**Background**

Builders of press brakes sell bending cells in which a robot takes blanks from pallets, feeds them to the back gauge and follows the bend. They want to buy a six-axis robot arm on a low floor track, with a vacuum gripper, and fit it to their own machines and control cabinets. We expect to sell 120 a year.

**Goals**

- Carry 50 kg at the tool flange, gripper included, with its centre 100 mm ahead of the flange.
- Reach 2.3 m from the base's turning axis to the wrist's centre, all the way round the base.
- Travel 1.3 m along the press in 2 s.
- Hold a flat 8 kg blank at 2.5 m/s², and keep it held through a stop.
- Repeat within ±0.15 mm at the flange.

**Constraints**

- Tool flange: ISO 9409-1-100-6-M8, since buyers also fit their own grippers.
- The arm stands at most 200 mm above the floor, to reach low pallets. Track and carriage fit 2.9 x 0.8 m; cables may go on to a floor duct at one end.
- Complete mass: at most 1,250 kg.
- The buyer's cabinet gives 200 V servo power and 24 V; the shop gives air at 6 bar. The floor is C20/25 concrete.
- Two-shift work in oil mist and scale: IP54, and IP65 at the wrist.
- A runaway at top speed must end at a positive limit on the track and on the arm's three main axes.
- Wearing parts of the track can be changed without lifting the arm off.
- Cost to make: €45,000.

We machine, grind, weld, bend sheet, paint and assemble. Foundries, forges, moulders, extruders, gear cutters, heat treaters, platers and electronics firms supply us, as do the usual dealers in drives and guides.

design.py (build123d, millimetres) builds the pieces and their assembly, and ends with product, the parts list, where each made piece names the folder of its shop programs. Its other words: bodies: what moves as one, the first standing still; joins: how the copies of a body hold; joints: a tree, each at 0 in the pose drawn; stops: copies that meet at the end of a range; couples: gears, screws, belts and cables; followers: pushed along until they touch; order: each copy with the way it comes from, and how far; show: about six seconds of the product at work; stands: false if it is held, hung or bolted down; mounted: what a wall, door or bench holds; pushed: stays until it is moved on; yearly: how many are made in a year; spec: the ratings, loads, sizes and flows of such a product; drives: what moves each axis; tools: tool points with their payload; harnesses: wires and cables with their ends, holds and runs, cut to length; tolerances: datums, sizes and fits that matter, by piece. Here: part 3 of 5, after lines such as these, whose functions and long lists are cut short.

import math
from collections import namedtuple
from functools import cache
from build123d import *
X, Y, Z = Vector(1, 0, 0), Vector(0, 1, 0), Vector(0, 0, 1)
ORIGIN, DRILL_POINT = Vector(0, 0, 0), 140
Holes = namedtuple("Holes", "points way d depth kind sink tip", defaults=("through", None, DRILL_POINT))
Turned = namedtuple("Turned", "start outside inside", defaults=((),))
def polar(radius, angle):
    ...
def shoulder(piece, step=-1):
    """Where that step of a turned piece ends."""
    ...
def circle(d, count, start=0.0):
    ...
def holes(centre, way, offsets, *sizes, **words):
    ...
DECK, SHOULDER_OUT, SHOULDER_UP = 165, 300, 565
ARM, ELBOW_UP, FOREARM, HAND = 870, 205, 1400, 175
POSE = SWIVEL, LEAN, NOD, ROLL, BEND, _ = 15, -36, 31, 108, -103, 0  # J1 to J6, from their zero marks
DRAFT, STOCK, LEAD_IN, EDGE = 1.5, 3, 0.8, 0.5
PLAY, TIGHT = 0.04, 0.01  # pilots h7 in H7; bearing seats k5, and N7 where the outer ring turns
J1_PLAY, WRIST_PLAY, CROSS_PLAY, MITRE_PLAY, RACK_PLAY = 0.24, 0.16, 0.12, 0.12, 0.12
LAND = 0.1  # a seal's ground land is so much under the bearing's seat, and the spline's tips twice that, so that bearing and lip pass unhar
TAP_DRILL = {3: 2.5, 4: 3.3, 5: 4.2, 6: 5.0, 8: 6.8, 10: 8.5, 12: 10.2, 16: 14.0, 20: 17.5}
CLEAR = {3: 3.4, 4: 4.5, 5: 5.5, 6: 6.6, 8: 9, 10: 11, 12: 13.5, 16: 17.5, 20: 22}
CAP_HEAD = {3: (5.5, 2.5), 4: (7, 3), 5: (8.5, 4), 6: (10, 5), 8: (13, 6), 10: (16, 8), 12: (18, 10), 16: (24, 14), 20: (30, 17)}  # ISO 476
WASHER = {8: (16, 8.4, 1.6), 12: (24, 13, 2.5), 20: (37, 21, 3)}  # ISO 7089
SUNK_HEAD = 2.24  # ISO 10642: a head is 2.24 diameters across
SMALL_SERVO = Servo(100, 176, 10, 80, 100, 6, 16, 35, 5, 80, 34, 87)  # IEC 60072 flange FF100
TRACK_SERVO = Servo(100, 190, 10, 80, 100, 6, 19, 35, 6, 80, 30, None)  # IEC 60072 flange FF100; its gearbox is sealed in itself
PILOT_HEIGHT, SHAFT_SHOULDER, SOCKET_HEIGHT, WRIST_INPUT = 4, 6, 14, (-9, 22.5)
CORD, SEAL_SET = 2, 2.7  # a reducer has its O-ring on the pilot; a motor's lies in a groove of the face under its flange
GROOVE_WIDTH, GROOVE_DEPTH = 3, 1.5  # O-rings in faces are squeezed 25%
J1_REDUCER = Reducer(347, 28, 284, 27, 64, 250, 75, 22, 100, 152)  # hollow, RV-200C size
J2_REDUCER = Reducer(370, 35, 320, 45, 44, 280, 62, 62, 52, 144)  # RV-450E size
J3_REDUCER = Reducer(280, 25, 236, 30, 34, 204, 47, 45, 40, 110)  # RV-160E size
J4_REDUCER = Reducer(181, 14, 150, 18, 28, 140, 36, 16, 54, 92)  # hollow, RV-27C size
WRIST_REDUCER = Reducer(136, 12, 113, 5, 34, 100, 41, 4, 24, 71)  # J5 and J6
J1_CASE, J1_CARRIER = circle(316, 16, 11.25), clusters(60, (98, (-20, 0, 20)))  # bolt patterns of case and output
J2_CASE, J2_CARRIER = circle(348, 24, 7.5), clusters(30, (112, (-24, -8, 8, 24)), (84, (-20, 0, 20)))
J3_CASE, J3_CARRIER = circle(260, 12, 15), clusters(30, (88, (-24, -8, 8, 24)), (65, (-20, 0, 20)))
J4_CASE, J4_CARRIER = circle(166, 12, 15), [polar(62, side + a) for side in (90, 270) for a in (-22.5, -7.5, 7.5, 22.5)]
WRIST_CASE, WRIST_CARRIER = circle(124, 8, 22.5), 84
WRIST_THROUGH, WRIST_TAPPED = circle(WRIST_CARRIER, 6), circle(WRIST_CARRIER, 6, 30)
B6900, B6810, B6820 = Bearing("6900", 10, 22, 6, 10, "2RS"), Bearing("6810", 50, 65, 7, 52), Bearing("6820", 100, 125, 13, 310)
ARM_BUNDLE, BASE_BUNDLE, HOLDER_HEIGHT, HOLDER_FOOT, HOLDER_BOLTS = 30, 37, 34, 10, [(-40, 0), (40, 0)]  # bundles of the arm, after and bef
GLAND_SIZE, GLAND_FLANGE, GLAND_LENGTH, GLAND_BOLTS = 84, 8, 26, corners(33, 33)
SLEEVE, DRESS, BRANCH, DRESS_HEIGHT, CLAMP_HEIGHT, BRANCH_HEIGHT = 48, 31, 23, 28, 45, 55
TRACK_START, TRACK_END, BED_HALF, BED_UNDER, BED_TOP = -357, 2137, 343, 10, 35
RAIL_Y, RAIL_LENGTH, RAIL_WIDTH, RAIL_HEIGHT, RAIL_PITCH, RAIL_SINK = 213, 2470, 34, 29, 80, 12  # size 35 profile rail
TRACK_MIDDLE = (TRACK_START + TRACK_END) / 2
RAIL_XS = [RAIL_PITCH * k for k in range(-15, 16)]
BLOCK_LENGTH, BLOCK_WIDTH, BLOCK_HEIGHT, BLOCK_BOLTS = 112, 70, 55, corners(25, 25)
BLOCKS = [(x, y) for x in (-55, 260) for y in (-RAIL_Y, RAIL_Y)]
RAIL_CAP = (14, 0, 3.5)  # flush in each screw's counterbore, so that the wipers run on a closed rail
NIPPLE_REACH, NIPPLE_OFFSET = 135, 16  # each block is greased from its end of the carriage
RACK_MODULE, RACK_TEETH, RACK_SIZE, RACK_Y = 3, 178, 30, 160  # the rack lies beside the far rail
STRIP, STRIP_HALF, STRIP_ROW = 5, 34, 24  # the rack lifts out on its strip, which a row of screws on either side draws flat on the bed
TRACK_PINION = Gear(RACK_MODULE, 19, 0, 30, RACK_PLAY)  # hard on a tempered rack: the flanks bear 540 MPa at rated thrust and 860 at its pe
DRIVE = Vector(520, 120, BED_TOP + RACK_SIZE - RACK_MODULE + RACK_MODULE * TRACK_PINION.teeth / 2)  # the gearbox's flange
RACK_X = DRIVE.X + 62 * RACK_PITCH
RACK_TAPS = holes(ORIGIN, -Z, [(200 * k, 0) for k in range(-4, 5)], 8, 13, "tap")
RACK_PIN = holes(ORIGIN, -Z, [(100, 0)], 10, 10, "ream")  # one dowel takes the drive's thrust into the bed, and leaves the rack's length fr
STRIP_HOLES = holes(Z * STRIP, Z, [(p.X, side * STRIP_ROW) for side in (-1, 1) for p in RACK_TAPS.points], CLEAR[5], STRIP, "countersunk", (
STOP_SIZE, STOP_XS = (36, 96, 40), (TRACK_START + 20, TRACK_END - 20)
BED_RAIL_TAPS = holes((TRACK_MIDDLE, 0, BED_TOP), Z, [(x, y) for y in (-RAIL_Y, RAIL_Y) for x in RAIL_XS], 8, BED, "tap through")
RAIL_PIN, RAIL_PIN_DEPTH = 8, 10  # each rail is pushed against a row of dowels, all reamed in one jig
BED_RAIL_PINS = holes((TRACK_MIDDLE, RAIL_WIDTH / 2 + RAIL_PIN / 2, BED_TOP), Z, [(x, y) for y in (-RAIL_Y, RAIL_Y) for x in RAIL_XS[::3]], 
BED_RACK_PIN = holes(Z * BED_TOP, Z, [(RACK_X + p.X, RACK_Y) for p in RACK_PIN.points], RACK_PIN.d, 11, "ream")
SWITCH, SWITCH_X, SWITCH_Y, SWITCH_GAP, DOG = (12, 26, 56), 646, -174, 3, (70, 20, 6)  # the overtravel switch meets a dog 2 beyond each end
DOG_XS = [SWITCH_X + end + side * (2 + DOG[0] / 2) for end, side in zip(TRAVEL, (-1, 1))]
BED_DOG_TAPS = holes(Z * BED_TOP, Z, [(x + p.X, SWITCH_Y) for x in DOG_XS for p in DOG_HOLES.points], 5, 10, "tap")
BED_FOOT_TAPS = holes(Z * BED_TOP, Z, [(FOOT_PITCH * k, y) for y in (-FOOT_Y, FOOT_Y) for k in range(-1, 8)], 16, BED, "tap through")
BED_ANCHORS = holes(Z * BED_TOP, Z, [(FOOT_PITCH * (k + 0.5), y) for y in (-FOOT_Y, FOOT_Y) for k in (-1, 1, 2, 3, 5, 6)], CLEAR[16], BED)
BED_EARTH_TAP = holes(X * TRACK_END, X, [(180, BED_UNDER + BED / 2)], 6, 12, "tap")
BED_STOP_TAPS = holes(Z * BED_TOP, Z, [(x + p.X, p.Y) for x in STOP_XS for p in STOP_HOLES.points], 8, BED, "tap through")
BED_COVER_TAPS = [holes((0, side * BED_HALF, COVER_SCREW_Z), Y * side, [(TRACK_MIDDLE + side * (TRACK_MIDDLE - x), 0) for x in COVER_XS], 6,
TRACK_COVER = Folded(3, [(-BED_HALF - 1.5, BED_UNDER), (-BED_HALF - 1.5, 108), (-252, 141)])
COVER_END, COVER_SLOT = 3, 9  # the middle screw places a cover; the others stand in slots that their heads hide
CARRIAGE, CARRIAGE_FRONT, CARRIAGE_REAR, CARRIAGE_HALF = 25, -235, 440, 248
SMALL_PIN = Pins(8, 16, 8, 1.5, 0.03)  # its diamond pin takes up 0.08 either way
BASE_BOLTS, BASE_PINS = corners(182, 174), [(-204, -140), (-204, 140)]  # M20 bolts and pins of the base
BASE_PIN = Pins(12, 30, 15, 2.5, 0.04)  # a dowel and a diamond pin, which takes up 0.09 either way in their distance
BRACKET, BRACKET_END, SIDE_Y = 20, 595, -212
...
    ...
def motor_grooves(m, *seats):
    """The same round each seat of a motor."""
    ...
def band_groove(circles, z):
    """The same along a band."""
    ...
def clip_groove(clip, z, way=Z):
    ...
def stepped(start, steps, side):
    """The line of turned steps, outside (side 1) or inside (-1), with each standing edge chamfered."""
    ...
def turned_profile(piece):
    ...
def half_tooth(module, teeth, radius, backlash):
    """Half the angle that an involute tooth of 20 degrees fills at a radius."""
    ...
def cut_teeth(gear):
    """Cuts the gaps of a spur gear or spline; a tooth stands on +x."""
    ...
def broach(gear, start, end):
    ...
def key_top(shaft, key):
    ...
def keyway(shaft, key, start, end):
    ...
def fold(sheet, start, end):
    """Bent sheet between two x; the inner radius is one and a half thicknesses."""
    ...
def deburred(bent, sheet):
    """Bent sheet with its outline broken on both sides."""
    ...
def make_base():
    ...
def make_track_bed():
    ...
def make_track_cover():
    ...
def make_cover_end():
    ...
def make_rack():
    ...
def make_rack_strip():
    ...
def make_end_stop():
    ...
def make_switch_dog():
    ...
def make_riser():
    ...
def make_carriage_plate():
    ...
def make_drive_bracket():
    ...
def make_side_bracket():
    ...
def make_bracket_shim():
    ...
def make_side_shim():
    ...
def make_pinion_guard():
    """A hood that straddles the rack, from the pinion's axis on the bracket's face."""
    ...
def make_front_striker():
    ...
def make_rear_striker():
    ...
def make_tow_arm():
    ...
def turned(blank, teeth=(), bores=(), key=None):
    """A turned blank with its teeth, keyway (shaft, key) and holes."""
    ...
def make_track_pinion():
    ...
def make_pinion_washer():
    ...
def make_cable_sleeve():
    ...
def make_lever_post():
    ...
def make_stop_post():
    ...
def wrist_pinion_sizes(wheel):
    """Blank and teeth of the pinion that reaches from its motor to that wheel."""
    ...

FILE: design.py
def make_j6_gear():
    return turned(J6_GEAR, [J6_WHEEL, J6_SPLINE])


def drive_tube(quill):
    with BuildPart() as tube:
        rod(quill.outside, quill.start + quill.inset, quill.end - quill.inset)
        rod(quill.bore, quill.start, quill.end, mode=Mode.SUBTRACT)
    return tube.part


def spline_sleeve(quill):
    with BuildPart() as sleeve:
        spin(turned_profile(quill.sleeve))
        broach(quill.spline, 0, shoulder(quill.sleeve))
    return sleeve.part


def make_j4_shaft():
    return drive_tube(J4_QUILL)


def make_j5_shaft():
    return drive_tube(J5_QUILL)


def make_j6_shaft():
    return drive_tube(J6_QUILL)


def make_j4_spline_sleeve():
    return spline_sleeve(J4_QUILL)


def make_j5_spline_sleeve():
    return spline_sleeve(J5_QUILL)


def make_j6_spline_sleeve():
    return spline_sleeve(J6_QUILL)


def mitre_profile(teeth, shank):
    """The blank of a mitre gear: front recess, inner cone, face cone and back cone, then its shank."""
    pitch = BEVEL_MODULE * teeth / 2
    small = 1 - BEVEL_FACE / (pitch * math.sqrt(2))
    cone = lambda height, share: (share * (pitch + height * BEVEL_MODULE / math.sqrt(2)), share * (pitch - height * BEVEL_MODULE / math.sqrt(2)))
    recess, heel = cone(-1.4, small), (2 * pitch - shank.start, shank.start)
    bore = stepped(recess[1], shank.inside, -1) or [(0, recess[1]), (0, shank.outside[-1][1])]
    return [recess, cone(1, small), cone(1, 1), heel, (shank.outside[0][0] / 2, shank.start)] + stepped(shank.start, shank.outside, 1)[2:] + bore[::-1]


def mitre_gap(teeth):
    """The corners of the tooth gap that lies on +x, at the back cone."""
    virtual, middle = teeth * math.sqrt(2), Vector(1, 0, 1) * (BEVEL_MODULE * teeth / 2)
    radii = [BEVEL_MODULE * (virtual / 2 + k) for k in (-1.2, -0.55, -0.1, 0.35, 0.75, 1.15)]
    flat = [polar(r, side * (180 / virtual - half_tooth(BEVEL_MODULE, virtual, r, MITRE_PLAY / 2))) for side in (-1, 1) for r in radii[::side]]
    flat = [(u, 0.75 * v if math.hypot(u, v) < radii[0] + 0.1 else v) for u, v in flat]  # the root's fillet
    return [middle + Vector(1, 0, -1).normalized() * (u - BEVEL_MODULE * virtual / 2) + Y * v for u, v in flat]


def mitre_gear(teeth, shank, spline, *clips):
    gap = Solid.make_loft([Wire.make_polygon([p * share for p in mitre_gap(teeth)]) for share in (0.6, 1.1)], ruled=True)
    with BuildPart() as gear:
        spin(mitre_profile(teeth, shank))
        with PolarLocations(0, teeth, 180 / teeth):
            add(gap, mode=Mode.SUBTRACT)
        cut_teeth(spline)
        for clip in clips:
            clip_groove(*clip)
        if not clips:
            drill(Holes([Z * spline.end], Z, 5, END_TAP, "tap"))
    return gear.part


def make_mitre_shaft():
    return mitre_gear(SMALL_BEVEL, MITRE_SHAFT, MITRE_SPLINE)


def make_long_mitre():
    return mitre_gear(SMALL_BEVEL, LONG_MITRE, LONG_SPLINE, MITRE_SHAFT_CLIP)


def make_flange_mitre():
    return mitre_gear(SMALL_BEVEL, FLANGE_MITRE, STUB_SPLINE)


def make_bend_pinion():
    return mitre_gear(LARGE_BEVEL, BEND_PINION, BEND_SPLINE, BEND_SHAFT_CLIP, MITRE_BORE_CLIP)


def make_bend_mitre():
    return mitre_gear(LARGE_BEVEL, BEND_MITRE, BEND_STUB)


def make_mitre_spacer():
    return turned(MITRE_SPACER)


def make_tail_spacer():
    return turned(TAIL_SPACER)


def make_bend_spacer():
    return turned(BEND_SPACER)


def make_cartridge():
    with BuildPart() as cartridge:
        add(turned(CARTRIDGE))
        clip_groove(*MITRE_BORE_CLIP)
    return cartridge.part


def make_cross_gear():
    with BuildPart() as gear:
        add(turned(CROSS_GEAR_BLANK, [CROSS_GEAR]))
        broach(MITRE_SPLINE, MITRE_SPLINE.start, CROSS_GEAR.end)
    return gear.part


def make_idler():
    with BuildPart() as idler:
        add(turned(IDLER_BLANK, [IDLER]))
        clip_groove(*IDLER_CLIP)
    return idler.part


def make_idler_pin():
    return turned(IDLER_PIN, bores=[Holes([Z * IDLER.end], Z, 5, END_TAP, "tap")])


def make_end_washer():
    return ring(*END_WASHER)


def make_tool_flange():
    return turned(TOOL_FLANGE, bores=[*FLANGE_HOLES, FLANGE_ZERO])


# ======== Covers, plates and brackets

def make_reducer_cover():
    with BuildPart() as cover:
        spin(REDUCER_COVER)
        face_groove(REDUCER_COVER_SEAL, 0)
        drill(REDUCER_COVER_HOLES, COVER_GREASE[0])
    return cover.part


def make_gear_cover():
    with BuildPart() as cover:
        extrude(band(GEAR_LOBE), GEAR_COVER, Z)
        fillet(cover.faces().sort_by(Axis.Z)[-1].edges(), GEAR_COVER_EDGE)
        band_groove(GEAR_SEAL, 0)
        drill(GEAR_COVER_HOLES, COVER_GREASE[1])
    return cover.part


def make_retainer():
    with BuildPart() as retainer:
        extrude(band(GEAR_POCKET, 0.5), RETAINER, Z)
        for k, d in enumerate(RETAINER_BORES):
            rod(d, 0, RETAINER, X * (k * CROSS_OFFSET / 2), mode=Mode.SUBTRACT)
        drill(holes(ORIGIN, -Z, RETAINER_BOLTS, CLEAR[5], RETAINER))
    return retainer.part


def make_motor_plate():
    with BuildPart() as plate:
        extrude(band(CASE_OUTLINE), MOTOR_PLATE, Z)
        band_groove(CASE_SEAL, MOTOR_PLATE - GROOVE_DEPTH)
        drill(*MOTOR_PLATE_SEATS, MOTOR_PLATE_BOLTS, MOTOR_PLATE_TAPS, MOTOR_PLATE_PINS)
        motor_grooves(SMALL_SERVO, MOTOR_PLATE_SEATS[0])
    return plate.part


def arc_sector(radii, span):
    """Part of a ring round the J2 or J3 reducer, between two angles of its housing."""
    start, end = span
    with BuildSketch() as sector:
        with BuildLine():
            arcs = [CenterArc((0, 0), radius, -end, end - start) for radius in radii]
            for k in (0, 1):
                Line(arcs[0] @ k, arcs[1] @ k)
        make_face()
    return sector.sketch.face()


def make_stop_arc():
    with BuildPart() as stop:
        extrude(arc_sector(STOP_RING, STOP_ARC_SPAN), STOP_ARC, Z)
        drill(*STOP_ARC_HOLES)
    return stop.part


def pad_taps(stop):
    """The tapped hole in the floor of each notch."""
    size = stop.pad
    return [Holes([Vector(stop.radius, side * (size.proud - size.length), stop.height).rotate(Axis.Z, -angle)], (Y * side).rotate(Axis.Z, -angle), size.thread, size.stud + 2, "tap")
            for angle, side in zip(stop.span, (1, -1))]


def notched_block(stop, *patterns):
    """Each notch leaves its pad room to bulge, and a horn of steel outside it."""
    depth, room = stop.pad.length - stop.pad.proud, 0.6 * stop.pad.d
    with BuildPart() as piece:
        extrude(arc_sector(stop.ring, stop.span), stop.thickness, Z)
        notch = block((stop.radius - 2 * room, stop.radius + room), (-depth, depth), (0, stop.thickness), 2, Axis.Z)
        add([Rot(0, 0, -angle) * notch for angle in stop.span], mode=Mode.SUBTRACT)
        drill(*pad_taps(stop))
        for pattern in patterns:
            drill(pattern)
    return piece.part


def make_shoulder_block():
    return notched_block(J2_STOP, J2_BLOCK_SEATS, J2_BLOCK_HOLES)


def make_stop_block():
    return notched_block(J3_STOP, STOP_BLOCK_HOLES, STOP_BLOCK_PINS)


def make_stop_lever():
    with BuildPart() as lever:
        extrude(band(LEVER_OUTLINE), LEVER, Z)
        Hole(STOP_PIN / 2 + 0.2)
    return lever.part


def make_connector_plate():
    with BuildPart() as plate:
        with BuildSketch():
            RectangleRounded(*PLATE_SIZE, 6)
            with Locations(*PLATE_BOLTS, EARTH_STUD):
                Circle(CLEAR[6] / 2, mode=Mode.SUBTRACT)
            with Locations(*SOCKETS):
                RectangleRounded(*SOCKET_CUTOUT, 3, mode=Mode.SUBTRACT)
            with Locations(BATTERY):
                RectangleRounded(*BATTERY_CUTOUT, 3, mode=Mode.SUBTRACT)
        extrude(amount=PLATE)
        drill(*PLATE_HOLES)
    return plate.part


def make_plate_gasket():
    with BuildPart() as gasket:
        with BuildSketch():
            RectangleRounded(*PLATE_SIZE, 6)
            RectangleRounded(*GASKET_WINDOW, 8, mode=Mode.SUBTRACT)
            with Locations(*PLATE_BOLTS):
                Circle(PLATE_SPACER[0] / 2, mode=Mode.SUBTRACT)
        extrude(amount=GASKET)
    return gasket.part


def bent_hood():
    with BuildPart() as hood:
        fold(HOOD, -HOOD_HALF, HOOD_HALF)
        drill(holes(Y * HOOD.thickness, Y, PLATE_BOLTS[:3], CLEAR[6], HOOD.thickness))
    return hood.part


def make_hood():
    return deburred(bent_hood(), HOOD)


def make_type_plate():
    with BuildPart() as plate:
        with BuildSketch():
            RectangleRounded(*TYPE_PLATE[:2], 3)
        extrude(amount=TYPE_PLATE[2])
    return plate.part


def make_backup_board():
    with BuildPart() as board:
        with BuildSketch():
            Rectangle(*BOARD_SIZE[:2])
            with Locations(*BOARD_BOLTS):
                Circle(1.6, mode=Mode.SUBTRACT)
        extrude(amount=BOARD_SIZE[2])
    return board.part


def bent_motor_guard():
    (leg, _), (_, top), (edge, _) = GUARD.corners
    half, relief = GUARD.thickness / 2, GUARD.thickness
    with BuildPart() as guard:
        add(block(GUARD_X, (leg, edge), (top - half, top + half), 6, Axis.Z))
        for x in (GUARD_LEG[0] - relief - GUARD_EAR, GUARD_LEG[1] + relief):
            add(block((x, x + GUARD_EAR), (leg - 72, leg + 30), (top - half, top + half), 6, Axis.Z))
        add(block((GUARD_LEG[0] - relief, GUARD_LEG[1] + relief), (leg - 80, leg + 3 * relief), (top - 10, top + 10)), mode=Mode.SUBTRACT)
        fold(GUARD, *GUARD_LEG)
        drill(Holes(TURRET_GUARD_TAPS.points, Y, CLEAR[8], GUARD.thickness))
    return guard.part


def make_motor_guard():
    return deburred(bent_motor_guard(), GUARD)


def make_conduit_shelf():
    with BuildPart() as shelf:
        fold(SHELF, SHELF_PAD.X - 70, SHELF_PAD.X + 40)
        drill(Holes(TURRET_SHELF_TAPS.points, -Y, CLEAR[8], SHELF.thickness), SHELF_TAPS)
    return shelf.part


def make_clamp_plate():
    with BuildPart() as plate:
        with BuildSketch():
            RectangleRounded(*CLAMP_PLATE[:2], 8)
        extrude(amount=CLAMP_PLATE[2])
        drill(*CLAMP_PLATE_HOLES)
    return plate.part

def make_tool_panel():
    face = PANEL.corners[1][1] + PANEL.thickness / 2
    with BuildPart() as panel:
        fold(PANEL, *PANEL_X)
        add(block((PANEL_X[0] - 10, PANEL_X[1] - TIE_BAR[0]), (-130, -110), (0, TIE_BAR[1]), 6, Axis.Y), mode=Mode.SUBTRACT)
        drill(Holes([Vector(-p.Z, p.Y, p.X) for p in ELBOW_PANEL_TAPS.points], Y, CLEAR[8], PANEL.thickness))
        drill(holes(Z * face, Z, [(-z, PANEL_Y) for z in PANEL_PORTS], 16.5, PANEL.thickness))
    return panel.part


# ======== Gripper

def make_gripper_adapter():
    with BuildPart() as adapter:
        extrude(Pos(0, 0, TAIL_BACK.Z) * band(ADAPTER_OUTLINE), ADAPTER - TAIL_BACK.Z, Z)
        rod(TOOL_FLANGE.outside[0][0], 0, TAIL_BACK.Z)
        rod(TOOL_FLANGE.inside[-1][0] - PLAY, -PILOT_HEIGHT, 0)
        chamfer(adapter.edges().sort_by(Axis.Z)[0], LEAD_IN)
        drill(*ADAPTER_HOLES)
    return adapter.part


def beam_section():
    mouth, lip, width, depth = SLOT
    half = [(BEAM / 2, mouth / 2), (BEAM / 2 - lip, mouth / 2), (BEAM / 2 - lip, width / 2), (BEAM / 2 - lip - 3, width / 2), (BEAM / 2 - depth, mouth / 2 + 0.5)]
    with BuildSketch() as section:
        RectangleRounded(BEAM, BEAM, 3)
        with PolarLocations(0, 4):
            Polygon(*half, *[(u, -v) for u, v in half[::-1]], align=None, mode=Mode.SUBTRACT)
        Circle(TAP_DRILL[8] / 2, mode=Mode.SUBTRACT)
    return section.sketch.face()


def make_gripper_beam():
    with BuildPart() as beam:
        extrude(beam_section(), BEAM_LENGTH, Z)
        drill(*BEAM_TAPS)
    return beam.part


def make_cup_bar():
    with BuildPart() as bar:
        with BuildSketch():
            RectangleRounded(*BAR[:2], 12)
            with Locations(*BAR_BOLTS):
                Circle(CLEAR[6] / 2, mode=Mode.SUBTRACT)
            with GridLocations(2 * CUP_X, 0, 2, 1):
                Circle(CLEAR[16] / 2, mode=Mode.SUBTRACT)
        extrude(amount=BAR[2])
    return bar.part


# ======== Bought parts and units

def hexagon(across, start, end, mode=Mode.ADD):
    extrude(Pos(0, 0, start) * outline(circle(across / math.cos(math.radians(30)), 6)), end - start, Z, mode=mode)


@cache
def cap_screw(d, length):
    head, key = CAP_HEAD[d]
    with BuildPart() as screw:
        spin([(0, -length), (d / 2, -length), (d / 2, 0), (head / 2, 0), (head / 2, 0.9 * d), (head / 2 - 0.1 * d, d), (0, d)])
        hexagon(key, 0.45 * d, d, Mode.SUBTRACT)
    return screw.part


@cache
def sunk_screw(d, length):
    head = SUNK_HEAD * d / 2
    with BuildPart() as screw:
        spin([(0, -length), (d / 2, -length), (d / 2, d / 2 - head), (head, 0), (0, 0)])
        hexagon(0.6 * d, -0.4 * d, 0, Mode.SUBTRACT)
    return screw.part


@cache
def set_screw(d, length):
    with BuildPart() as screw:
        rod(d, -length, 0)
        hexagon(d / 2, -0.4 * d, 0, Mode.SUBTRACT)
    return screw.part


@cache
def nut(d, across, height):
    with BuildPart() as piece:
        hexagon(across, 0, height)
        Hole(d / 2)
    return piece.part


@cache
def ring(outside, inside, height):
    with BuildPart() as piece:
        rod(outside, 0, height)
        if inside:
            Hole(inside / 2)
    return piece.part


def diamond_pin(pin):
    """A p6 shank for an H7 hole, and a head that is relieved to two lands on x; they stand square to the line to the round dowel."""
    shank, head, land = pin.d / 2 + TIGHT, (pin.d - pin.play) / 2, pin.land / 2
    flank = math.sqrt(head ** 2 - land ** 2)
    with BuildPart() as piece:
        spin([(0, 0), (shank - EDGE, 0), (shank, LEAD_IN), (shank, pin.depth), (head, pin.depth), (head, pin.length - LEAD_IN), (head - EDGE, pin.length), (0, pin.length)])
        with BuildSketch(Plane.XY.offset(pin.depth)):
            Polygon((0, 0.8 * head), (flank, land), (pin.d, land), (0, pin.d), (-pin.d, land), (-flank, land), align=None)
            mirror(about=Plane.XZ)
        extrude(amount=pin.length - pin.depth, mode=Mode.SUBTRACT)
    return piece.part


@cache
def bearing_ring(bearing, d, gap):
    """The ring from the diameter d to the balls."""
    land, balls = (bearing.bore / 2 + share * (bearing.outside - bearing.bore) + gap for share in (0.16, 0.36))  # the balls go with the inner ring
    near, far = 0.25 * bearing.width - gap, 0.75 * bearing.width + gap
    with BuildPart() as piece:
        spin([(d / 2, 0), (land, 0), (land, near), (balls, near), (balls, far), (land, far), (land, bearing.width), (d / 2, bearing.width)])
    return piece.part


def inner_ring(bearing):
    return bearing_ring(bearing, bearing.bore, 0)


def outer_ring(bearing):
    return bearing_ring(bearing, bearing.outside, PLAY)


@cache
def o_ring(bore, cord):
    """An O-ring in the groove of a pilot, squeezed 15% by the bore."""
    with BuildPart() as seal:
        Torus(bore / 2 - 0.35 * cord, cord / 2)
    return seal.part


def o_ring_groove(bore, cord, z):
    groove(bore - 1.7 * cord, bore + 2, z - 0.65 * cord, z + 0.65 * cord)


@cache
def face_ring(d):
    with BuildPart() as seal:
        Torus(d / 2, CORD / 2)
    return seal.part


def band_ring(circles):
    """An O-ring as it lies in a groove along a band."""
    path = band(circles).outer_wire()
    with BuildPart() as seal:
        with BuildSketch(Plane(path @ 0, z_dir=path % 0)):
            Circle(CORD / 2)
        sweep(path=path)
    return seal.part


@cache
def circlip(clip):
    with BuildPart() as piece:
        add(ring(max(clip.groove, clip.rim), min(clip.groove, clip.rim), clip.thickness))
        add(block((0, clip.seat), (-clip.seat / 8, clip.seat / 8), (0, clip.thickness)), mode=Mode.SUBTRACT)
    return piece.part


def preload_spring():
    outside, inside, strip, height = PRELOAD_SPRING
    with BuildPart() as washer:
        with BuildSketch(Plane.XZ):
            with BuildLine():
                bows = [ThreePointArc((-outside / 2, z + height - strip), (0, z), (outside / 2, z + height - strip)) for z in (0, strip)]
                for k in (0, 1):
                    Line(bows[0] @ k, bows[1] @ k)
            make_face()
        extrude(amount=outside, both=True)
        add(ring(outside - 0.1, inside, 2 * height).moved(Pos(0, 0, -strip)), mode=Mode.INTERSECT)
    return washer.part


@cache
def lip_seal(shaft, outside, width):
    """DIN 3760, oversize in its H8 bore. Its lip and open side lie on z = 0."""
    lip, rim, wall = (shaft - LAND) / 2, (outside + SEAL_PRESS) / 2, min(1.5, (outside - shaft) / 6)
    with BuildPart() as seal:
        spin([(lip, 0), (lip + wall, 0), (lip + 1.3 * wall, width - 2), (rim - wall, width - 2), (rim - wall, 0), (rim, 0), (rim, width), (lip + 0.6, width), (lip, 2)])
    return seal.part


@cache
def sealing_cap(bore, width):
    with BuildPart() as cap:
        rod(bore + 0.4, -width, 0)
        rod(bore - 2.6, -width, -1.5, mode=Mode.SUBTRACT)
    return cap.part


@cache
def grease_plug():
    with BuildPart() as plug:
        rod(10, -6, 0)
        rod(15, 0, 4)
        hexagon(5, 0, 4, Mode.SUBTRACT)
    return plug.part


@cache
def levelling_foot():
    with BuildPart() as foot:
        spin([(0, 0), (46, 0), (46, 5), (40, 8), (8, 8), (8, 88), (0, 88)])
        hexagon(11, 88, 100)
    return foot.part


@cache
def anchor():
    """The part of a floor anchor that stands above the concrete, with its nut and washer."""
    with BuildPart() as stud:
        rod(16, 0, 84)
        rod(30, BED_TOP, BED_TOP + 3)
        hexagon(24, BED_TOP + 3, BED_TOP + 17)
    return stud.part


def rail_section(gap):
    half = [(RAIL_WIDTH / 2, -1 if gap else 0), (RAIL_WIDTH / 2, 12), (RAIL_WIDTH / 2 - 4, 15), (RAIL_WIDTH / 2 - 4, 19), (RAIL_WIDTH / 2, 23), (RAIL_WIDTH / 2, 27), (RAIL_WIDTH / 2 - 2, RAIL_HEIGHT + gap)]
    return Plane.YZ * outline([(u + gap, v) for u, v in half] + [(-u - gap, v) for u, v in half[::-1]])


@cache
def rail():
    with BuildPart() as piece:
        extrude(rail_section(0), RAIL_LENGTH / 2, both=True)
        drill(holes(Z * RAIL_HEIGHT, Z, [(x, 0) for x in RAIL_XS], CLEAR[8], RAIL_HEIGHT, sink=(RAIL_CAP[0], RAIL_SINK)))
    return piece.part


@cache
def runner_block():
    with BuildPart() as runner:
        add(block((-BLOCK_LENGTH / 2, BLOCK_LENGTH / 2), (2 - BLOCK_WIDTH / 2, BLOCK_WIDTH / 2 - 2), (7.5, BLOCK_HEIGHT - 4)))
        add(block((-40, 40), (-BLOCK_WIDTH / 2, BLOCK_WIDTH / 2), (7.5, BLOCK_HEIGHT)))
        extrude(rail_section(0.04), BLOCK_LENGTH, both=True, mode=Mode.SUBTRACT)
        drill(BLOCK_TAPS, BLOCK_PORT)
    return runner.part


def nipple_head(centre):
    """A cone nipple, DIN 71412, on its hexagon."""
    extrude(Pos(centre) * outline(circle(12.7, 6)), 4, Z)
    spin([(0, 4), (4, 4), (2.4, 8), (3.25, 10), (2, 13), (0, 13)], centre)


@cache
def block_nipple():
    with BuildPart() as fitting:
        rod(6, -6, 0)
        add(block((-6, NIPPLE_OFFSET + 6), (-6, 6), (0, 10), 5, Axis.Z))
        hexagon(9, 10, 14)
        rod(8, 10, NIPPLE_REACH, X * NIPPLE_OFFSET)
        nipple_head(Vector(NIPPLE_OFFSET, 0, NIPPLE_REACH))
    return fitting.part


def grease_nipple():
    with BuildPart() as nipple:
        rod(10, -7, 0)
        rod(11, 0, 12)
        nipple_head(Z * 12)
    return nipple.part


@cache
def stop_pad(size):
    """A buffer on its stud: z = 0 at its back."""
    with BuildPart() as piece:
        spin([(0, -size.stud), (size.thread / 2, -size.stud), (size.thread / 2, 0), (size.d / 2, 0), (size.d / 2, size.length, 2), (0, size.length)])
    return piece.part


@cache
def buffer():
    """Hydraulic shock absorber: z = 0 under its lock ring, the rod and its button toward +z."""
    tip = BUFFER_LENGTH - BUFFER_SET
    with BuildPart() as piece:
        rod(BUFFER_THREAD, -BUFFER_SET, BUFFER_BODY - BUFFER_SET)
        rod(40, 0, 7)
        rod(10, 0, tip)
        rod(25, tip - 16, tip)
    return piece.part


def lubricator():
    with BuildPart() as cartridge:
        spin([(0, -10), (5, -10), (5, 0), (10, 0), (10, 8), (20, 16, 3), (20, 62, 5), (0, 62)])
    return cartridge.part


def rack_brush():
    """z = 0 at the collar of its hollow stem; the felt dips 2 into the rack's teeth."""
    drop = DECK - CARRIAGE - BED_TOP - RACK_SIZE + 2
    with BuildPart() as brush:
        rod(10, -10, drop - 20)
        rod(16, 0, 6)
        add(block((-6, 6), (-RACK_SIZE / 2, RACK_SIZE / 2), (drop - 24, drop)))
    return brush.part


def limit_switch():
    """On the rear striker's face, looking down."""
    depth, width, height = SWITCH
    low = BED_TOP + DOG[2] + SWITCH_GAP - STRIKER_Z
    with BuildPart() as switch:
        add(block((STRIKER, STRIKER + depth), (SWITCH_Y - width / 2, SWITCH_Y + width / 2), (low, low + height), 2, Axis.X))
        drill(Holes(REAR_STRIKER_HOLES[3].points, -X, CLEAR[4], depth))
    return switch.part


def keyed_shaft(d, key, start, end):
    rod(d - PLAY / 2, start, end)
    add(block((0, key_top(d, key) - 0.3), (0.01 - key / 2, key / 2 - 0.01), (max(start, 0) + 8, end - 2)))


def gearbox_case():
    """Planetary gearbox of the track: z = 0 at its flange, the motor behind."""
    with BuildPart() as case:
        for z in (-14, -GEARBOX_LENGTH):
            add(block((-GEARBOX / 2, GEARBOX / 2), (-GEARBOX / 2, GEARBOX / 2), (z, z + 14), 8, Axis.Z))
        rod(90, -GEARBOX_LENGTH, 0)
        rod(GEARBOX_PILOT - PLAY, 0, 12)
        for d, start, end in ((32.1, -GEARBOX_LENGTH, 12), (66.1, -40.05, -15.95), (44.1, -64.05, -55.95), (TRACK_SERVO.pilot, -GEARBOX_LENGTH, 5 - GEARBOX_LENGTH)):
            rod(d, start, end, mode=Mode.SUBTRACT)
        drill(GEARBOX_TAPS, GEARBOX_MOTOR_TAPS)
    return case.part


def gearbox_output():
    with BuildPart() as shaft:
        rod(66, -40, -16)
        rod(16.1, -40, -24, mode=Mode.SUBTRACT)
        rod(32, -16, GEARBOX_SHOULDER)
        keyed_shaft(GEARBOX_SHAFT, GEARBOX_KEY, GEARBOX_SHOULDER - 6, GEARBOX_END_TAP.points[0].Z)
        drill(GEARBOX_END_TAP)
    return shaft.part


def gearbox_input():
    with BuildPart() as sun:
        spin(turned_profile(Turned(6 - GEARBOX_LENGTH, [(32, -64), (44, -56), (32, -40.5), (16, -25)])))
        bore = (-GEARBOX_LENGTH, TRACK_SERVO.reach + 1 - GEARBOX_LENGTH)
        rod(TRACK_SERVO.shaft, *bore, mode=Mode.SUBTRACT)
        keyway(TRACK_SERVO.shaft, TRACK_SERVO.key, *bore)
    return sun.part


def servo_sockets(m):
    """Mouth and way out of a servo's power socket and of its encoder's."""
    if m is SMALL_SERVO:
        return [(Vector(x, 0, -m.length - m.cap - SOCKET_HEIGHT / 2), -Z) for x in (18, -18)]
    return [(Vector(m.size / 2 + SOCKET_HEIGHT, 0, 40 - m.length), X), (Vector(m.encoder / 2 + SOCKET_HEIGHT, 0, -m.length - m.cap / 2), X)]


def servo_bolts(m):
    return holes(Z * -m.flange, -Z, circle(m.circle, 4, 45), CLEAR[m.screw], m.flange)


@cache
def stator(m):
    """Frame and winding of a servo motor: z = 0 at its flange, the shaft toward +z."""
    with BuildPart() as frame:
        with BuildSketch():
            RectangleRounded(m.size, m.size, 0.08 * m.size)
        extrude(amount=-m.flange)
        with BuildSketch():
            chamfer(Rectangle(m.size, m.size).vertices(), 0.14 * m.size)
            with PolarLocations(m.circle / 2 + m.screw, 4, 45):
                Circle(2.1 * m.screw, mode=Mode.SUBTRACT)
        extrude(amount=-m.length)
        add(Pos(0, -m.size / 2, -0.78 * m.length) * block((-15, 15), (-0.6, 1), (-19, 19), 2, Axis.Y))  # rating plate
        rod(m.pilot - PLAY, 0, PILOT_HEIGHT)
        for d, start, end in ((m.shaft + 4.1, -m.length, PILOT_HEIGHT), (0.5 * m.size + 1, -0.7 * m.length - 0.05, -m.flange - 5.95), (0.7 * m.size, -m.length, -0.8 * m.length)):
            rod(d, start, end, mode=Mode.SUBTRACT)
        if m is not SMALL_SERVO:
            rod(26 if m is TRACK_SERVO else 40, -SOCKET_HEIGHT - 1, 0, *servo_sockets(m)[0])
        drill(servo_bolts(m))
    return frame.part


def shaft_taps(m):
    return [] if m is TRACK_SERVO else [Holes([Z * m.reach], Z, *((5, 14) if m is SMALL_SERVO else (8, 18)), "tap")]


@cache
def rotor(m):
    with BuildPart() as shaft:
        rod(m.shaft + 4, -m.length - 8, SHAFT_SHOULDER)
        rod(0.5 * m.size, -0.7 * m.length, -m.flange - 6)
        keyed_shaft(m.shaft, m.key, 0, m.reach)
        drill(*shaft_taps(m))
    return shaft.part


@cache
def brake(m):
    with BuildPart() as unit:
        rod(0.7 * m.size, -m.length, -0.8 * m.length)
        rod(m.shaft + 4.4, -m.length, 0, mode=Mode.SUBTRACT)
    return unit.part


@cache
def encoder(m):
    """The encoder under its cap; a small servo has both sockets here."""
    with BuildPart() as cap:
        with BuildSketch(Plane.XY.offset(-m.length)):
            RectangleRounded(m.encoder, m.encoder, 0.4 * m.encoder)
        extrude(amount=-m.cap)
        fillet(cap.faces().sort_by(Axis.Z)[0].edges(), 6)
        rod(m.shaft + 5, -m.length - 9, -m.length, mode=Mode.SUBTRACT)
        for mouth, way in servo_sockets(m)[m is not SMALL_SERVO:]:
            rod(16, -SOCKET_HEIGHT - 1, 0, mouth, way)
    return cap.part


def case_bolts(r):
    pattern, d = {J1_REDUCER: (J1_CASE, 12), J2_REDUCER: (J2_CASE, 12), J3_REDUCER: (J3_CASE, 12), J4_REDUCER: (J4_CASE, 6), WRIST_REDUCER: (WRIST_CASE, 6)}[r]
    return holes(Z * r.flange, Z, pattern, CLEAR[d], r.flange)


def carrier_taps(r):
    """The tapped holes of a reducer's output face. J2 and J3 face the arm, so their pattern is seen from behind."""
    turned_over = lambda pattern: [(u, -v) for u, v in pattern]
    pattern, d, depth = {J1_REDUCER: (J1_CARRIER, 16, 28), J2_REDUCER: (turned_over(J2_CARRIER), 12, 23), J3_REDUCER: (turned_over(J3_CARRIER), 10, 20),
                         J4_REDUCER: (J4_CARRIER, 8, 17), WRIST_REDUCER: (WRIST_TAPPED, 8, 15)}[r]
    return holes(Z * r.face, Z, pattern, d, depth, "tap")


@cache
def reducer_case(r):
    """Pin ring of a cycloidal reducer: z = 0 at its flange's seat, the output toward +z."""
    with BuildPart() as case:
        spin(turned_profile(Turned(-r.back, [(r.pilot - PLAY, 0), (r.outside, r.flange), (r.pilot - PLAY, r.body)], [(r.output + 0.1, 1.95), (r.output + 6.1, r.body - 7.95), (r.output + 0.1, r.body)])))
        o_ring_groove(r.pilot, CORD, -SEAL_SET)
        o_ring_groove(r.pilot, CORD, r.flange + SEAL_SET)
        drill(case_bolts(r))
    return case.part


@cache
def reducer_carrier(r, bolted_through=False):
    """Output carrier with the discs and cranks that it holds, in the case's two main bearings."""
    with BuildPart() as carrier:
        spin(turned_profile(Turned(-r.rear, [(r.output - PLAY, 2), (r.output + 6, r.body - 8), (r.output - PLAY, r.face)], [(r.bore + 0.1, -2.05), (r.bore + 6.1, 2.05), (r.bore + 0.1, r.face)])))
        if r in (J2_REDUCER, J3_REDUCER):
            for centre in circle(0.6 * r.output, 3, 90):
                rod(0.6 * r.output - r.bore - 1, -r.rear - 10, -r.rear, centre)
        face_groove(r.seal, r.face - GROOVE_DEPTH)
        drill(holes(Z * r.face, Z, WRIST_THROUGH, CLEAR[8], r.face + r.rear) if bolted_through else carrier_taps(r))
    return carrier.part


def centre_gear():
    """Hollow input of the J1 reducer, with the flange for the wheel and the seat for the upper bearing."""
    with BuildPart() as gear:
        rod(J1_REDUCER.bore, J1_FLANGE - 376, 8)
        rod(J1_REDUCER.bore + 6, -2, 2)
        rod(144, J1_FLANGE - J1_WHEEL_Z, J1_FLANGE - J1_WHEEL_Z + 14)
        Hole(43)
        drill(CENTRE_GEAR_TAPS)
    return gear.part


def input_gear(r, m, motor_face):
    """Input of the J2 or J3 reducer, bored for its motor, whose flange lies at that z."""
    with BuildPart() as gear:
        rod(r.bore, motor_face + SHAFT_SHOULDER, 6)
        rod(r.bore + 6, -2, 2)
        rod(m.shaft, motor_face, motor_face + m.reach + 1, mode=Mode.SUBTRACT)
        keyway(m.shaft, m.key, motor_face, motor_face + m.reach + 1)
        drill(Holes([Z * 6], Z, CLEAR[8], -motor_face, sink=(15, -motor_face - m.reach - 5)))
    return gear.part


def j4_input():
    with BuildPart() as gear:
        spin(turned_profile(Turned(J4_INPUT.start, [(50, J4_INPUT.end), (45, -34), (J4_REDUCER.bore, -2), (J4_REDUCER.bore + 6, 2), (J4_REDUCER.bore, 12)], [(41, 12)])))
        cut_teeth(J4_INPUT)
    return gear.part


@cache
def wrist_input():
    with BuildPart() as gear:
        rod(WRIST_REDUCER.bore, WRIST_INPUT[0], WRIST_INPUT[1])
        rod(WRIST_REDUCER.bore + 6, -2, 2)
        broach(MITRE_SPLINE, *WRIST_INPUT)
    return gear.part


@cache
def conduit_holder(bore):
    with BuildPart() as holder:
        add(block((-51, 51), (-17, 17), (0, HOLDER_FOOT), 6, Axis.Z))
        rod(64, -19, 19, Z * HOLDER_HEIGHT, Y)
        add(block((-28, 28), (-14, 14), (0, HOLDER_HEIGHT)))
        rod(bore, -20, 20, Z * HOLDER_HEIGHT, Y, Mode.SUBTRACT)
        drill(holes(Z * HOLDER_FOOT, Z, HOLDER_BOLTS, CLEAR[6], HOLDER_FOOT))
    return holder.part


@cache
def conduit_gland(bore):
    with BuildPart() as gland:
        add(block((-GLAND_SIZE / 2, GLAND_SIZE / 2), (-GLAND_SIZE / 2, GLAND_SIZE / 2), (0, GLAND_FLANGE), 6, Axis.Z))
        rod(58, 0, GLAND_LENGTH)
        Hole(bore / 2)
        drill(holes(Z * GLAND_FLANGE, Z, GLAND_BOLTS, CLEAR[6], GLAND_FLANGE))
    return gland.part


@cache
def sleeve_bush():
    with BuildPart() as bush:
        spin(SLEEVE_BUSH)
    return bush.part


@cache
def dress_holder(bore, height=DRESS_HEIGHT):
    with BuildPart() as holder:
        rod(8, -11, 0)
        rod(22, 0, height - 10)
        rod(bore + 8, -13, 13, Z * height, Y)
        add(block((-3, 3), (-8, 8), (height, height + bore + 4)))
        rod(bore, -20, 20, Z * height, Y, Mode.SUBTRACT)
    return holder.part


@cache
def bulkhead_socket():
    with BuildPart() as socket:
        add(block((-22, 22), (-58, 58), (0, 4), 4, Axis.Z))
        add(block((-17.5, 17.5), (-42.5, 42.5), (-SOCKET_BACK, SOCKET_FRONT), 4, Axis.Z))
        drill(holes(Z * 4, Z, SOCKET_BOLTS, CLEAR[4], 4))
    return socket.part


@cache
def hood_plug():
    """Side-entry hood with its gland downward and the lever that locks it on the socket."""
    with BuildPart() as plug:
        add(block((-21.5, 21.5), (-47, 47), (SOCKET_FRONT - 12, 80), 5))
        add(block((-24, 24), (-36, 36), (SOCKET_FRONT - 10, SOCKET_FRONT + 2), 2, Axis.X))
        rod(36, -22, 0, PLUG_GLAND, -Y)  # M32 gland for one cable of up to 25
        add(bulkhead_socket(), mode=Mode.SUBTRACT)
    return plug.part


def battery_box():
    with BuildPart() as box:
        add(block((-52, 52), (-52, 52), (0, 4), 5, Axis.Z))
        add(block((-39.5, 39.5), (-39.5, 39.5), (-BATTERY_DEPTH, 14), 5, Axis.Z))
        drill(holes(Z * 4, Z, BATTERY_BOLTS, CLEAR[4], 4))
    return box.part


@cache
def feed_through():
    """An M16 bulkhead union or M12 coupler: its collar on z = 0, its thread through the wall."""
    with BuildPart() as union:
        hexagon(19, 0, 5)
        rod(14, 5, UNION[1])
        rod(16, UNION[0], 0)
    return union.part


def slot_nut(taps):
    with BuildPart() as piece:
        extrude(Plane.XZ * outline([(6.5, 0), (-6.5, 0), (-6.5, -3), (-4.5, -7), (4.5, -7), (6.5, -3)]), 18, both=True)
        drill(taps)
    return piece.part


@cache
def cup_stem():
    """Spring plunger of a suction cup: z = 0 at its collar, the cup toward +z."""
    with BuildPart() as stem:
        rod(16, -STEM_TOP, 0)
        hexagon(22, 0, 7)
        rod(12, 7, CUP_DROP - 30)
        hexagon(17, CUP_DROP - 30, CUP_DROP - 22)
        rod(10, CUP_DROP - 22, CUP_DROP - 14)
        Hole(2)
    return stem.part


@cache
def suction_cup():
    with BuildPart() as cup:
        spin([(5, -22), (14, -22), (26.5, -16), (26.5, -14), (19, -9), (31.5, -1), (31.5, 0), (28, 0), (14, -9), (21, -14), (5, -14)], Z * CUP_DROP)
    return cup.part


def ejector():
    width, height, length = EJECTOR
    with BuildPart() as unit:
        add(block((-width / 2, width / 2), (-length / 2, length / 2), (0, 8), 4, Axis.Z))
        for side in (-1, 1):
            add(block(sorted((side * 8, side * width / 2)), (-length / 2, length / 2), (0, height), 4, Axis.Z))
        drill(holes(Z * 8, Z, BAR_BOLTS, CLEAR[6], 8))
    return unit.part


# ======== Where the pieces stand

def meshing(direction, phase, teeth, mate_teeth):
    """The angle of a mate's first tooth when it lies in that direction from a gear whose first tooth is at phase."""
    return direction + 180 + (180 - (phase - direction) * teeth) / mate_teeth


def screwed(frame, pattern, lift, d, length):
    return [frame * place * cap_screw(d, length) for place in places(pattern, lift)]


def turn(angle):
    return Rot(0, 0, angle)


def up(z):
    return Pos(0, 0, z)


def sealed(face):
    """The place of an O-ring in the groove of a face that looks along +z."""
    return face * up(CORD / 2 - GROOVE_DEPTH)


def clipped(frame, clip, z):
    """A circlip in its groove, against its bearing."""
    return frame * up(z + (clip.width - clip.thickness) * (clip.groove > clip.seat)) * circlip(clip)


def sleeve_places(quill):
    return SHAFTS * up(quill.start), SHAFTS * up(quill.end) * OVER


BASE, OVER = up(DECK), Rot(180, 0, 0)
TURRET = BASE * turn(180 + SWIVEL)
LOWER_ARM = TURRET * Pos(SHOULDER) * Rot(0, LEAN, 0)
ELBOW = LOWER_ARM * up(ARM) * Rot(0, NOD, 0)
WRIST = ELBOW * Pos(FOREARM, 0, ELBOW_UP) * Rot(ROLL, 0, 0)
SWING = WRIST * Rot(0, BEND, 0)
TOOL = SWING * at(X * HAND, X, -Z)

FAR_SIDE = Pos(2 * TRACK_MIDDLE, 0) * turn(180)
COVER_ENDS = [side * at(X * x, X, Y) for side in (Pos(), FAR_SIDE) for x in (TRACK_START - COVER_END, TRACK_END)]
RUNNERS = [Pos(x, y, BED_TOP) * turn(180 * (x < 0)) for x, y in BLOCKS]
GEARBOX_AT = at(DRIVE, Y, -Z)
TRACK_PINION_AT = GEARBOX_AT * up(GEARBOX_SHOULDER)
REAR_STRIKER_AT = Pos(BRACKET_END, 0, STRIKER_Z)
RACK_AT, PINION_GUARD_AT, BED_EARTH_AT = Pos(RACK_X, RACK_Y, BED_TOP), Pos(DRIVE + Y * BRACKET), at(BED_EARTH_TAP.points[0], X, Y)
GASKET_AT = BASE * at(PLATE_MIDDLE, X, Y)
PLATE_AT = GASKET_AT * up(PLATE_SPACER[2])
PLATE_FACE = PLATE_AT * up(PLATE)
BOARD_AT = PLATE_FACE * Pos(*BOARD, -STANDOFF) * Rot(0, 180, 0)
SOCKETS_AT = [PLATE_FACE * Pos(*centre) for centre in SOCKETS]
TYPE_PLATE_AT, BASE_EARTH_AT = (BASE * at(p, BOX_SIDE, X) for p in (TYPE_PLATE_MIDDLE, BASE_EARTH_TAP.points[0]))
LEVER_AT = BASE * Pos(LEVER_X, 0, LEVER_PAD)
TUBE = ELBOW * at(Z * ELBOW_UP, X, Y)
SHAFTS = TUBE * turn(ROLL)

J1_AT = TURRET * at(Z * J1_FLANGE, -Z, X)
J2_AT = TURRET * at(SHOULDER + Y * J2_FACE, Y, X)
J3_AT = ELBOW * at(Y * J3_FACE, Y, X)
J4_AT = TUBE * up(J4_FACE)
J5_AT = SWING * at(Y * (J5_FLANGE + WRIST_REDUCER.flange), -Y, X)
J6_AT = SWING * at(X * J6_FACE, X, -Z)
J5_CARRIER_AT = WRIST * at(Y * (J5_FLANGE + WRIST_REDUCER.flange), -Y, Z)

LARGE_MOTORS = [TURRET * at(J1_MOTOR, -Z, X), TURRET * at(SHOULDER + Y * J2_MOTOR_FACE, Y, -X)]  # J1, J2
J3_MOTOR, J3_ROTOR = (ELBOW * at(Y * J3_MOTOR_FACE, Y, across) for across in (Z, X))
J7_MOTOR, J7_ROTOR = (GEARBOX_AT * up(-GEARBOX_LENGTH) * turn(angle) for angle in (180, 0))
SMALL_MOTORS = [TUBE * Pos(u, v, MOTOR_FACE) * turn(90) for u, v in WRIST_MOTORS]  # J4, J5, J6
J1_ROTOR = TURRET * at(J1_MOTOR, -Z, Vector(*polar(1, meshing(-90, 0, J1_WHEEL.teeth, J1_PINION.teeth))))
LARGE_ROTORS = [J1_ROTOR, J2_AT * up(J2_MOTOR_FACE - J2_FACE)]
SMALL_ROTORS = [TUBE * Pos(u, v, MOTOR_FACE) * turn(meshing(math.degrees(math.atan2(v, u)), ROLL, WHEEL_TEETH, PINION_TEETH)) for u, v in WRIST_MOTORS]
PINION_ENDS = [place * up(shoulder(wrist_pinion_sizes(wheel)[0])) for place, wheel in zip(SMALL_ROTORS, (J4_WHEEL, J5_WHEEL, J6_WHEEL))]

BEND_PINION_AT = WRIST * at(ORIGIN, -X, Y)
BEND_MITRE_AT = WRIST * at(ORIGIN, Y, -X) * turn(180 / LARGE_BEVEL)
J5_INPUT_AT = BEND_MITRE_AT * at(Z * (J5_FLANGE + WRIST_REDUCER.flange), -Z, X)
CROSS_PHASE = 180 + BEND + 180 / SMALL_BEVEL
IDLER_PHASE = meshing(0, CROSS_PHASE, CROSS_GEAR.teeth, IDLER.teeth)
OUTER_PHASE = meshing(0, IDLER_PHASE, IDLER.teeth, CROSS_GEAR.teeth)
CROSS_SHAFTS = [SWING * at(X * x, -Y, X) * turn(phase) for x, phase in ((0, CROSS_PHASE), (CROSS_OFFSET, OUTER_PHASE))]
IDLER_AT = SWING * at(X * (CROSS_OFFSET / 2), -Y, X) * turn(IDLER_PHASE)
FLANGE_MITRE_AT = SWING * at(X * CROSS_OFFSET, X, -Y) * turn(180 / SMALL_BEVEL - OUTER_PHASE)
MITRE_SHAFTS = [BEND_PINION_AT, *CROSS_SHAFTS]
SHAFT_ENDS = [*[place * up(CROSS_GEAR.end) for place in CROSS_SHAFTS], IDLER_AT * up(IDLER.end), BEND_MITRE_AT * up(BEND_STUB.end + 0.5), FLANGE_MITRE_AT * up(STUB_SPLINE.end + 0.5)]

SEATS_6902 = [*[place * up(z) for place in MITRE_SHAFTS for z in (shoulder(MITRE_SHAFT, 0) + GEAR_SHIM, shoulder(MITRE_SPACER))],
              *[IDLER_AT * up(z) for z in IDLER_SEATS], TUBE * up(J5_GEAR.start)]
SEATS_6810 = [*[TUBE * up(shoulder(J4_GEAR, 1) + k * B6810.width) for k in (0, 1)], CROSS_SHAFTS[0] * up(shoulder(CARTRIDGE, 2)), BEND_MITRE_AT * up(shoulder(BEND_MITRE, 0) + GEAR_SHIM)]
SEATS_6908 = [BEND_PINION_AT * up(z) for z in (shoulder(BEND_PINION, 0) + GEAR_SHIM, shoulder(BEND_SPACER))]
SHAFT_SEALS = {  # the place of its lip, and the piece that it is pressed into
    "Outer": (TUBE * up(shoulder(J4_GEAR, 2) + SEAL_GAP), "Elbow housing"), "Middle": (TUBE * up(shoulder(J5_GEAR, 2) + SEAL_GAP), "J4 gear"),
    "Inner": (TUBE * up(shoulder(J6_GEAR, 4) + SEAL_GAP), "J5 gear"), "Bell": (TUBE * up(BELL_HUB) * OVER, "Forearm"),
    "Bend": (WRIST * places(BEND_SEAL_SEAT, -BEND_SEAL_SEAT.depth)[0], "Wrist housing"), "Mitre": (BEND_PINION_AT * up(BEND_PINION.inside[0][1] + SEAL_GAP), "Bend pinion"),
}
LEVER_POSTS, STOP_BUSH_AT = [BASE * place for place in places(BASE_LEVER_SEATS[1])], TURRET * at(J1_PIN, -Z)
CLAMP_PLATES = [LOWER_ARM * at(p, Y, X) for p in ARM_CLAMPS]
HOLDERS = [TURRET * at(HOLDER_WAY * HOLDER_BOSS + Z * HOLDER_Z, HOLDER_WAY, Z), TURRET * at(SHELF_HOLDER, Z, Y), *[place * up(CLAMP_PLATE[2]) for place in CLAMP_PLATES],
           REAR_STRIKER_AT * at(TOW_HOLDER, Z, Y)]
BASE_CLAMP, GLAND_AT = BASE * at(BASE_CLAMP_TAP.points[0] + Z * BOX_WALL, Z, Y), ELBOW * at(PASSAGE, Y, X)
DRESS_HOLDERS, GRIPPER_HOLDER = [TUBE * at(p, Y, X) for p in FOREARM_DRESS_TAPS.points], TOOL * at((0, BEAM_Y + BEAM / 2, POST_Z), Y, X)
BRANCH_HOLDER = TURRET * at(TURRET_BRANCH_TAP.points[0], Z, Y)
PANEL_AT = ELBOW * at(ORIGIN, X, -Z)
PORTS = [PANEL_AT * Pos(-z, PANEL_Y, PANEL.corners[1][1] + PANEL.thickness / 2) for z in PANEL_PORTS]
UNIONS = [*[BASE * place for place in places(BASE_AIR_HOLES)], *PORTS[:2]]
REDUCER_COVER_AT, GEAR_COVER_AT = SWING * at(Y * J5_FLANGE, Y, X), SWING * at(Y * GEAR_SIDE, -Y, X)
GREASE_PORTS = [frame * place for frame, patterns in ((TURRET, TURRET_GREASE), (LOWER_ARM, ARM_GREASE), (ELBOW, ELBOW_GREASE), (REDUCER_COVER_AT, COVER_GREASE[:1]), (GEAR_COVER_AT, COVER_GREASE[1:]))
                for pattern in patterns for place in places(pattern)]
TAPER_PORTS = [frame * places(port)[0] for frame, ports in ((WRIST, WRIST_GREASE), (SWING, SWING_GREASE), (TUBE, FOREARM_PORTS + BELL_PORTS), (BASE, [BASE_PORT])) for port in ports]
BARS = [TOOL * at((0, BEAM_Y - BEAM / 2, z), -Y, X) for z in BAR_ZS]
CUPS = [bar * Pos(x, 0, BAR[2]) for bar in BARS for x in (-CUP_X, CUP_X)]
EJECTOR_AT = TOOL * at((0, BEAM_Y + BEAM / 2, EJECTOR_Z), Y, X)

if __name__ == "__main__":
    track_cover, cover_end, end_stop, riser, switch_dog = make_track_cover(), make_cover_end(), make_end_stop(), make_riser(), make_switch_dog()
    lever_post, stop_post, clamp_plate, cup_bar, double_nut = make_lever_post(), make_stop_post(), make_clamp_plate(), make_cup_bar(), slot_nut(SLOT_NUT_TAPS)
    mitre_shaft, mitre_spacer, cartridge, cross_gear, end_washer = make_mitre_shaft(), make_mitre_spacer(), make_cartridge(), make_cross_gear(), make_end_washer()
    j4_sleeve, j5_sleeve, j6_sleeve = make_j4_spline_sleeve(), make_j5_spline_sleeve(), make_j6_spline_sleeve()
    assembly = Compound(children=[
        Pos() * make_track_bed(),  # Track bed-1
        *[Pos(p.X, p.Y) * levelling_foot() for p in BED_FOOT_TAPS.points],  # Levelling foot
        *[Pos(p) * nut(16, 24, 14.8) for p in BED_FOOT_TAPS.points],  # Foot nut
        *[Pos(p.X, p.Y) * anchor() for p in BED_ANCHORS.points],  # Anchor
        *[Pos(TRACK_MIDDLE, y, BED_TOP) * rail() for y in (-RAIL_Y, RAIL_Y)],  # Rail
        *screwed(Pos(), BED_RAIL_TAPS, RAIL_HEIGHT - RAIL_SINK, 8, 30),  # Rail screw
        *[place * ring(*RAIL_CAP) for place in places(BED_RAIL_TAPS, RAIL_HEIGHT - RAIL_CAP[2])],  # Rail cap
        *[place * ring(RAIL_PIN, 0, 16) for place in places(BED_RAIL_PINS, -RAIL_PIN_DEPTH)],  # Rail dowel
        RACK_AT * up(STRIP) * make_rack(),  # Rack-1
        RACK_AT * make_rack_strip(),  # Rack strip-1
        *screwed(RACK_AT, RACK_TAPS, 0, 8, 16),  # Rack screw
        *[RACK_AT * place * sunk_screw(5, 12) for place in places(STRIP_HOLES)],  # Strip screw
        places(BED_RACK_PIN, -10)[0] * ring(RACK_PIN.d, 0, 24),  # Rack dowel-1
        *[Pos(x, SWITCH_Y, BED_TOP) * switch_dog for x in DOG_XS],  # Switch dog
        *[place * sunk_screw(5, 12) for place in places(BED_DOG_TAPS, DOG[2])],  # Dog screw
        *[place * up(EARTH_WASHER + EARTH_LUG) * cap_screw(6, 12) for place in (BED_EARTH_AT, BASE_EARTH_AT)],  # Earth screw
        *[Pos(x, 0, BED_TOP) * end_stop for x in STOP_XS],  # End stop
        *screwed(Pos(), BED_STOP_TAPS, STOP_SIZE[2], 8, 60),  # End stop screw
        *[side * track_cover for side in (Pos(), FAR_SIDE)],  # Track cover
        *[place * cover_end for place in COVER_ENDS],  # Cover end
        *[screw for taps in BED_COVER_TAPS for screw in screwed(Pos(), taps, TRACK_COVER.thickness, 6, 12)],  # Track cover screw
        *[place * runner_block() for place in RUNNERS],  # Runner block
        *[at((place * Pos(BLOCK_PORT.points[0])).position, X * x, Y * y) * block_nipple() for place, (x, y) in zip(RUNNERS, BLOCKS)],  # Block nipple
        *[Pos(x, y, BED_TOP + BLOCK_HEIGHT) * turn(180 * (y < 0)) * riser for x, y in BLOCKS],  # Riser
        *[Pos(p - Z * SMALL_PIN.depth) * ring(SMALL_PIN.d, 0, SMALL_PIN.length) for p in CARRIAGE_PINS.points[::2]],  # Riser dowel
        *[at(p - Z * SMALL_PIN.depth, Z, Y) * diamond_pin(SMALL_PIN) for p in CARRIAGE_PINS.points[1::2]],  # Riser diamond pin
        Pos() * make_carriage_plate(),  # Carriage plate-1
        *screwed(Pos(), CARRIAGE_BLOCK_HOLES, 0, 8, 70),  # Block screw
        Pos() * make_drive_bracket(),  # Drive bracket-1
        Pos() * make_side_bracket(),  # Side bracket-1
        Pos(0, BRACKET_YS[0], BRACKET_TOP) * make_bracket_shim(),  # Bracket shim-1
        Pos(SIDE_XS[1], BRACKET_YS[1], BRACKET_TOP) * turn(180) * make_side_shim(),  # Side shim-1
        Pos(LUBRICATOR_TAP.points[0]) * lubricator(),  # Lubricator-1
        Pos(LUBRICATOR_TAP.points[0]) * up(-CARRIAGE) * OVER * rack_brush(),  # Rack brush-1
        Pos(STRIKER_X, 0) * make_front_striker(),  # Front striker-1
        *screwed(Pos(), CARRIAGE_HANGER_HOLES, 0, 10, 30),  # Hanger screw
        REAR_STRIKER_AT * make_rear_striker(),  # Rear striker-1
        *screwed(REAR_STRIKER_AT, REAR_STRIKER_HOLES[0], 0, 10, 60),  # Striker screw
        *[frame * place * buffer() for frame, taps in ((Pos(STRIKER_X, 0), FRONT_STRIKER_HOLES[1]), (REAR_STRIKER_AT, REAR_STRIKER_HOLES[1])) for place in places(taps)],  # Buffer
        REAR_STRIKER_AT * limit_switch(),  # Limit switch-1
        *screwed(REAR_STRIKER_AT, REAR_STRIKER_HOLES[3], SWITCH[0], 4, 20),  # Switch screw
        GEARBOX_AT * gearbox_case(),  # Gearbox case-1
        GEARBOX_AT * gearbox_output(),  # Gearbox output-1
        GEARBOX_AT * gearbox_input(),  # Gearbox input-1
        *screwed(Pos(), BRACKET_HOLES[0], 0, 8, 25),  # Gearbox screw
        TRACK_PINION_AT * make_track_pinion(),  # Track pinion-1
        TRACK_PINION_AT * up(TRACK_PINION.end) * make_pinion_washer(),  # Pinion washer-1
        TRACK_PINION_AT * up(TRACK_PINION.end + PINION_WASHER[2]) * cap_screw(8, 20),  # Track pinion screw-1
        PINION_GUARD_AT * make_pinion_guard(),  # Pinion guard-1
        *screwed(Pos(), PINION_GUARD_TAPS, PINION_GUARD_EAR, 5, 12),  # Pinion guard screw
        J7_MOTOR * stator(TRACK_SERVO),  # Track stator-1
        J7_ROTOR * rotor(TRACK_SERVO),  # Track rotor-1
        J7_MOTOR * brake(TRACK_SERVO),  # Track brake-1
        J7_MOTOR * encoder(TRACK_SERVO),  # Track encoder-1
        *screwed(J7_MOTOR, servo_bolts(TRACK_SERVO), 0, 6, 20),  # Track motor screw
        REAR_STRIKER_AT * make_tow_arm(),  # Tow arm-1
        *screwed(REAR_STRIKER_AT, REAR_STRIKER_HOLES[2], TOW_ARM, 8, 20),  # Tow arm screw
        HOLDERS[4] * conduit_holder(SLEEVE),  # Sleeve holder-1
        BASE * make_base(),  # Base-1
        BASE * Pos(*BASE_PINS[0], -BASE_PIN.depth) * ring(BASE_PIN.d, 0, BASE_PIN.length),  # Base dowel-1
        BASE * Pos(*BASE_PINS[1], -BASE_PIN.depth) * diamond_pin(BASE_PIN),  # Base diamond pin-1
        *[BASE * place * ring(*WASHER[20]) for place in places(BASE_FOOT_HOLES)],  # Base washer
        *screwed(BASE, BASE_FOOT_HOLES, WASHER[20][2], 20, 65),  # Base bolt
        BASE * make_cable_sleeve(),  # Cable sleeve-1
        *screwed(BASE, SLEEVE_HOLES[0], 0, 6, 25),  # Sleeve screw
        *[BASE * place * sleeve_bush() for place in (up(CABLE_SLEEVE.start) * OVER, up(shoulder(CABLE_SLEEVE)))],  # Sleeve bush
        BASE * up(SLEEVE_SEAL_Z) * o_ring(SLEEVE_PILOT, CORD),  # Sleeve O-ring-1
        GASKET_AT * up((PLATE_SPACER[2] - GASKET) / 2) * make_plate_gasket(),  # Plate gasket-1
        *[GASKET_AT * Pos(x, y) * ring(*PLATE_SPACER) for x, y in PLATE_BOLTS],  # Plate spacer
        PLATE_AT * make_connector_plate(),  # Connector plate-1
        Pos(PLATE_FACE.position) * turn(-90) * make_hood(),  # Hood-1
        *[PLATE_FACE * Pos(x, y, HOOD.thickness if y > 0 else 0) * cap_screw(6, 20) for x, y in PLATE_BOLTS],  # Plate screw
        *[place * bulkhead_socket() for place in SOCKETS_AT],  # Socket
        *[place * hood_plug() for place in SOCKETS_AT],  # Plug
        TYPE_PLATE_AT * make_type_plate(),  # Type plate-1
        PLATE_FACE * Pos(*BATTERY) * battery_box(),  # Battery box-1
        *screwed(PLATE_AT, PLATE_HOLES[0], 4, 4, 8),  # Socket screw
        *[PLATE_AT * place * ring(4.2, 3, STANDOFF) for place in places(PLATE_HOLES[1]._replace(way=-Z))],  # Standoff
        BOARD_AT * make_backup_board(),  # Backup board-1
        *[BOARD_AT * Pos(x, y, BOARD_SIZE[2]) * cap_screw(3, 8) for x, y in BOARD_BOLTS],  # Board screw
        PLATE_AT * at(EARTH_STUD, -Z) * cap_screw(6, 30),  # Earth stud-1
        *[place * ring(11, 6.4, EARTH_WASHER) for place in (*[PLATE_FACE * Pos(*EARTH_STUD, z) for z in EARTH_STACK], BASE_EARTH_AT, BED_EARTH_AT)],  # Toothed washer
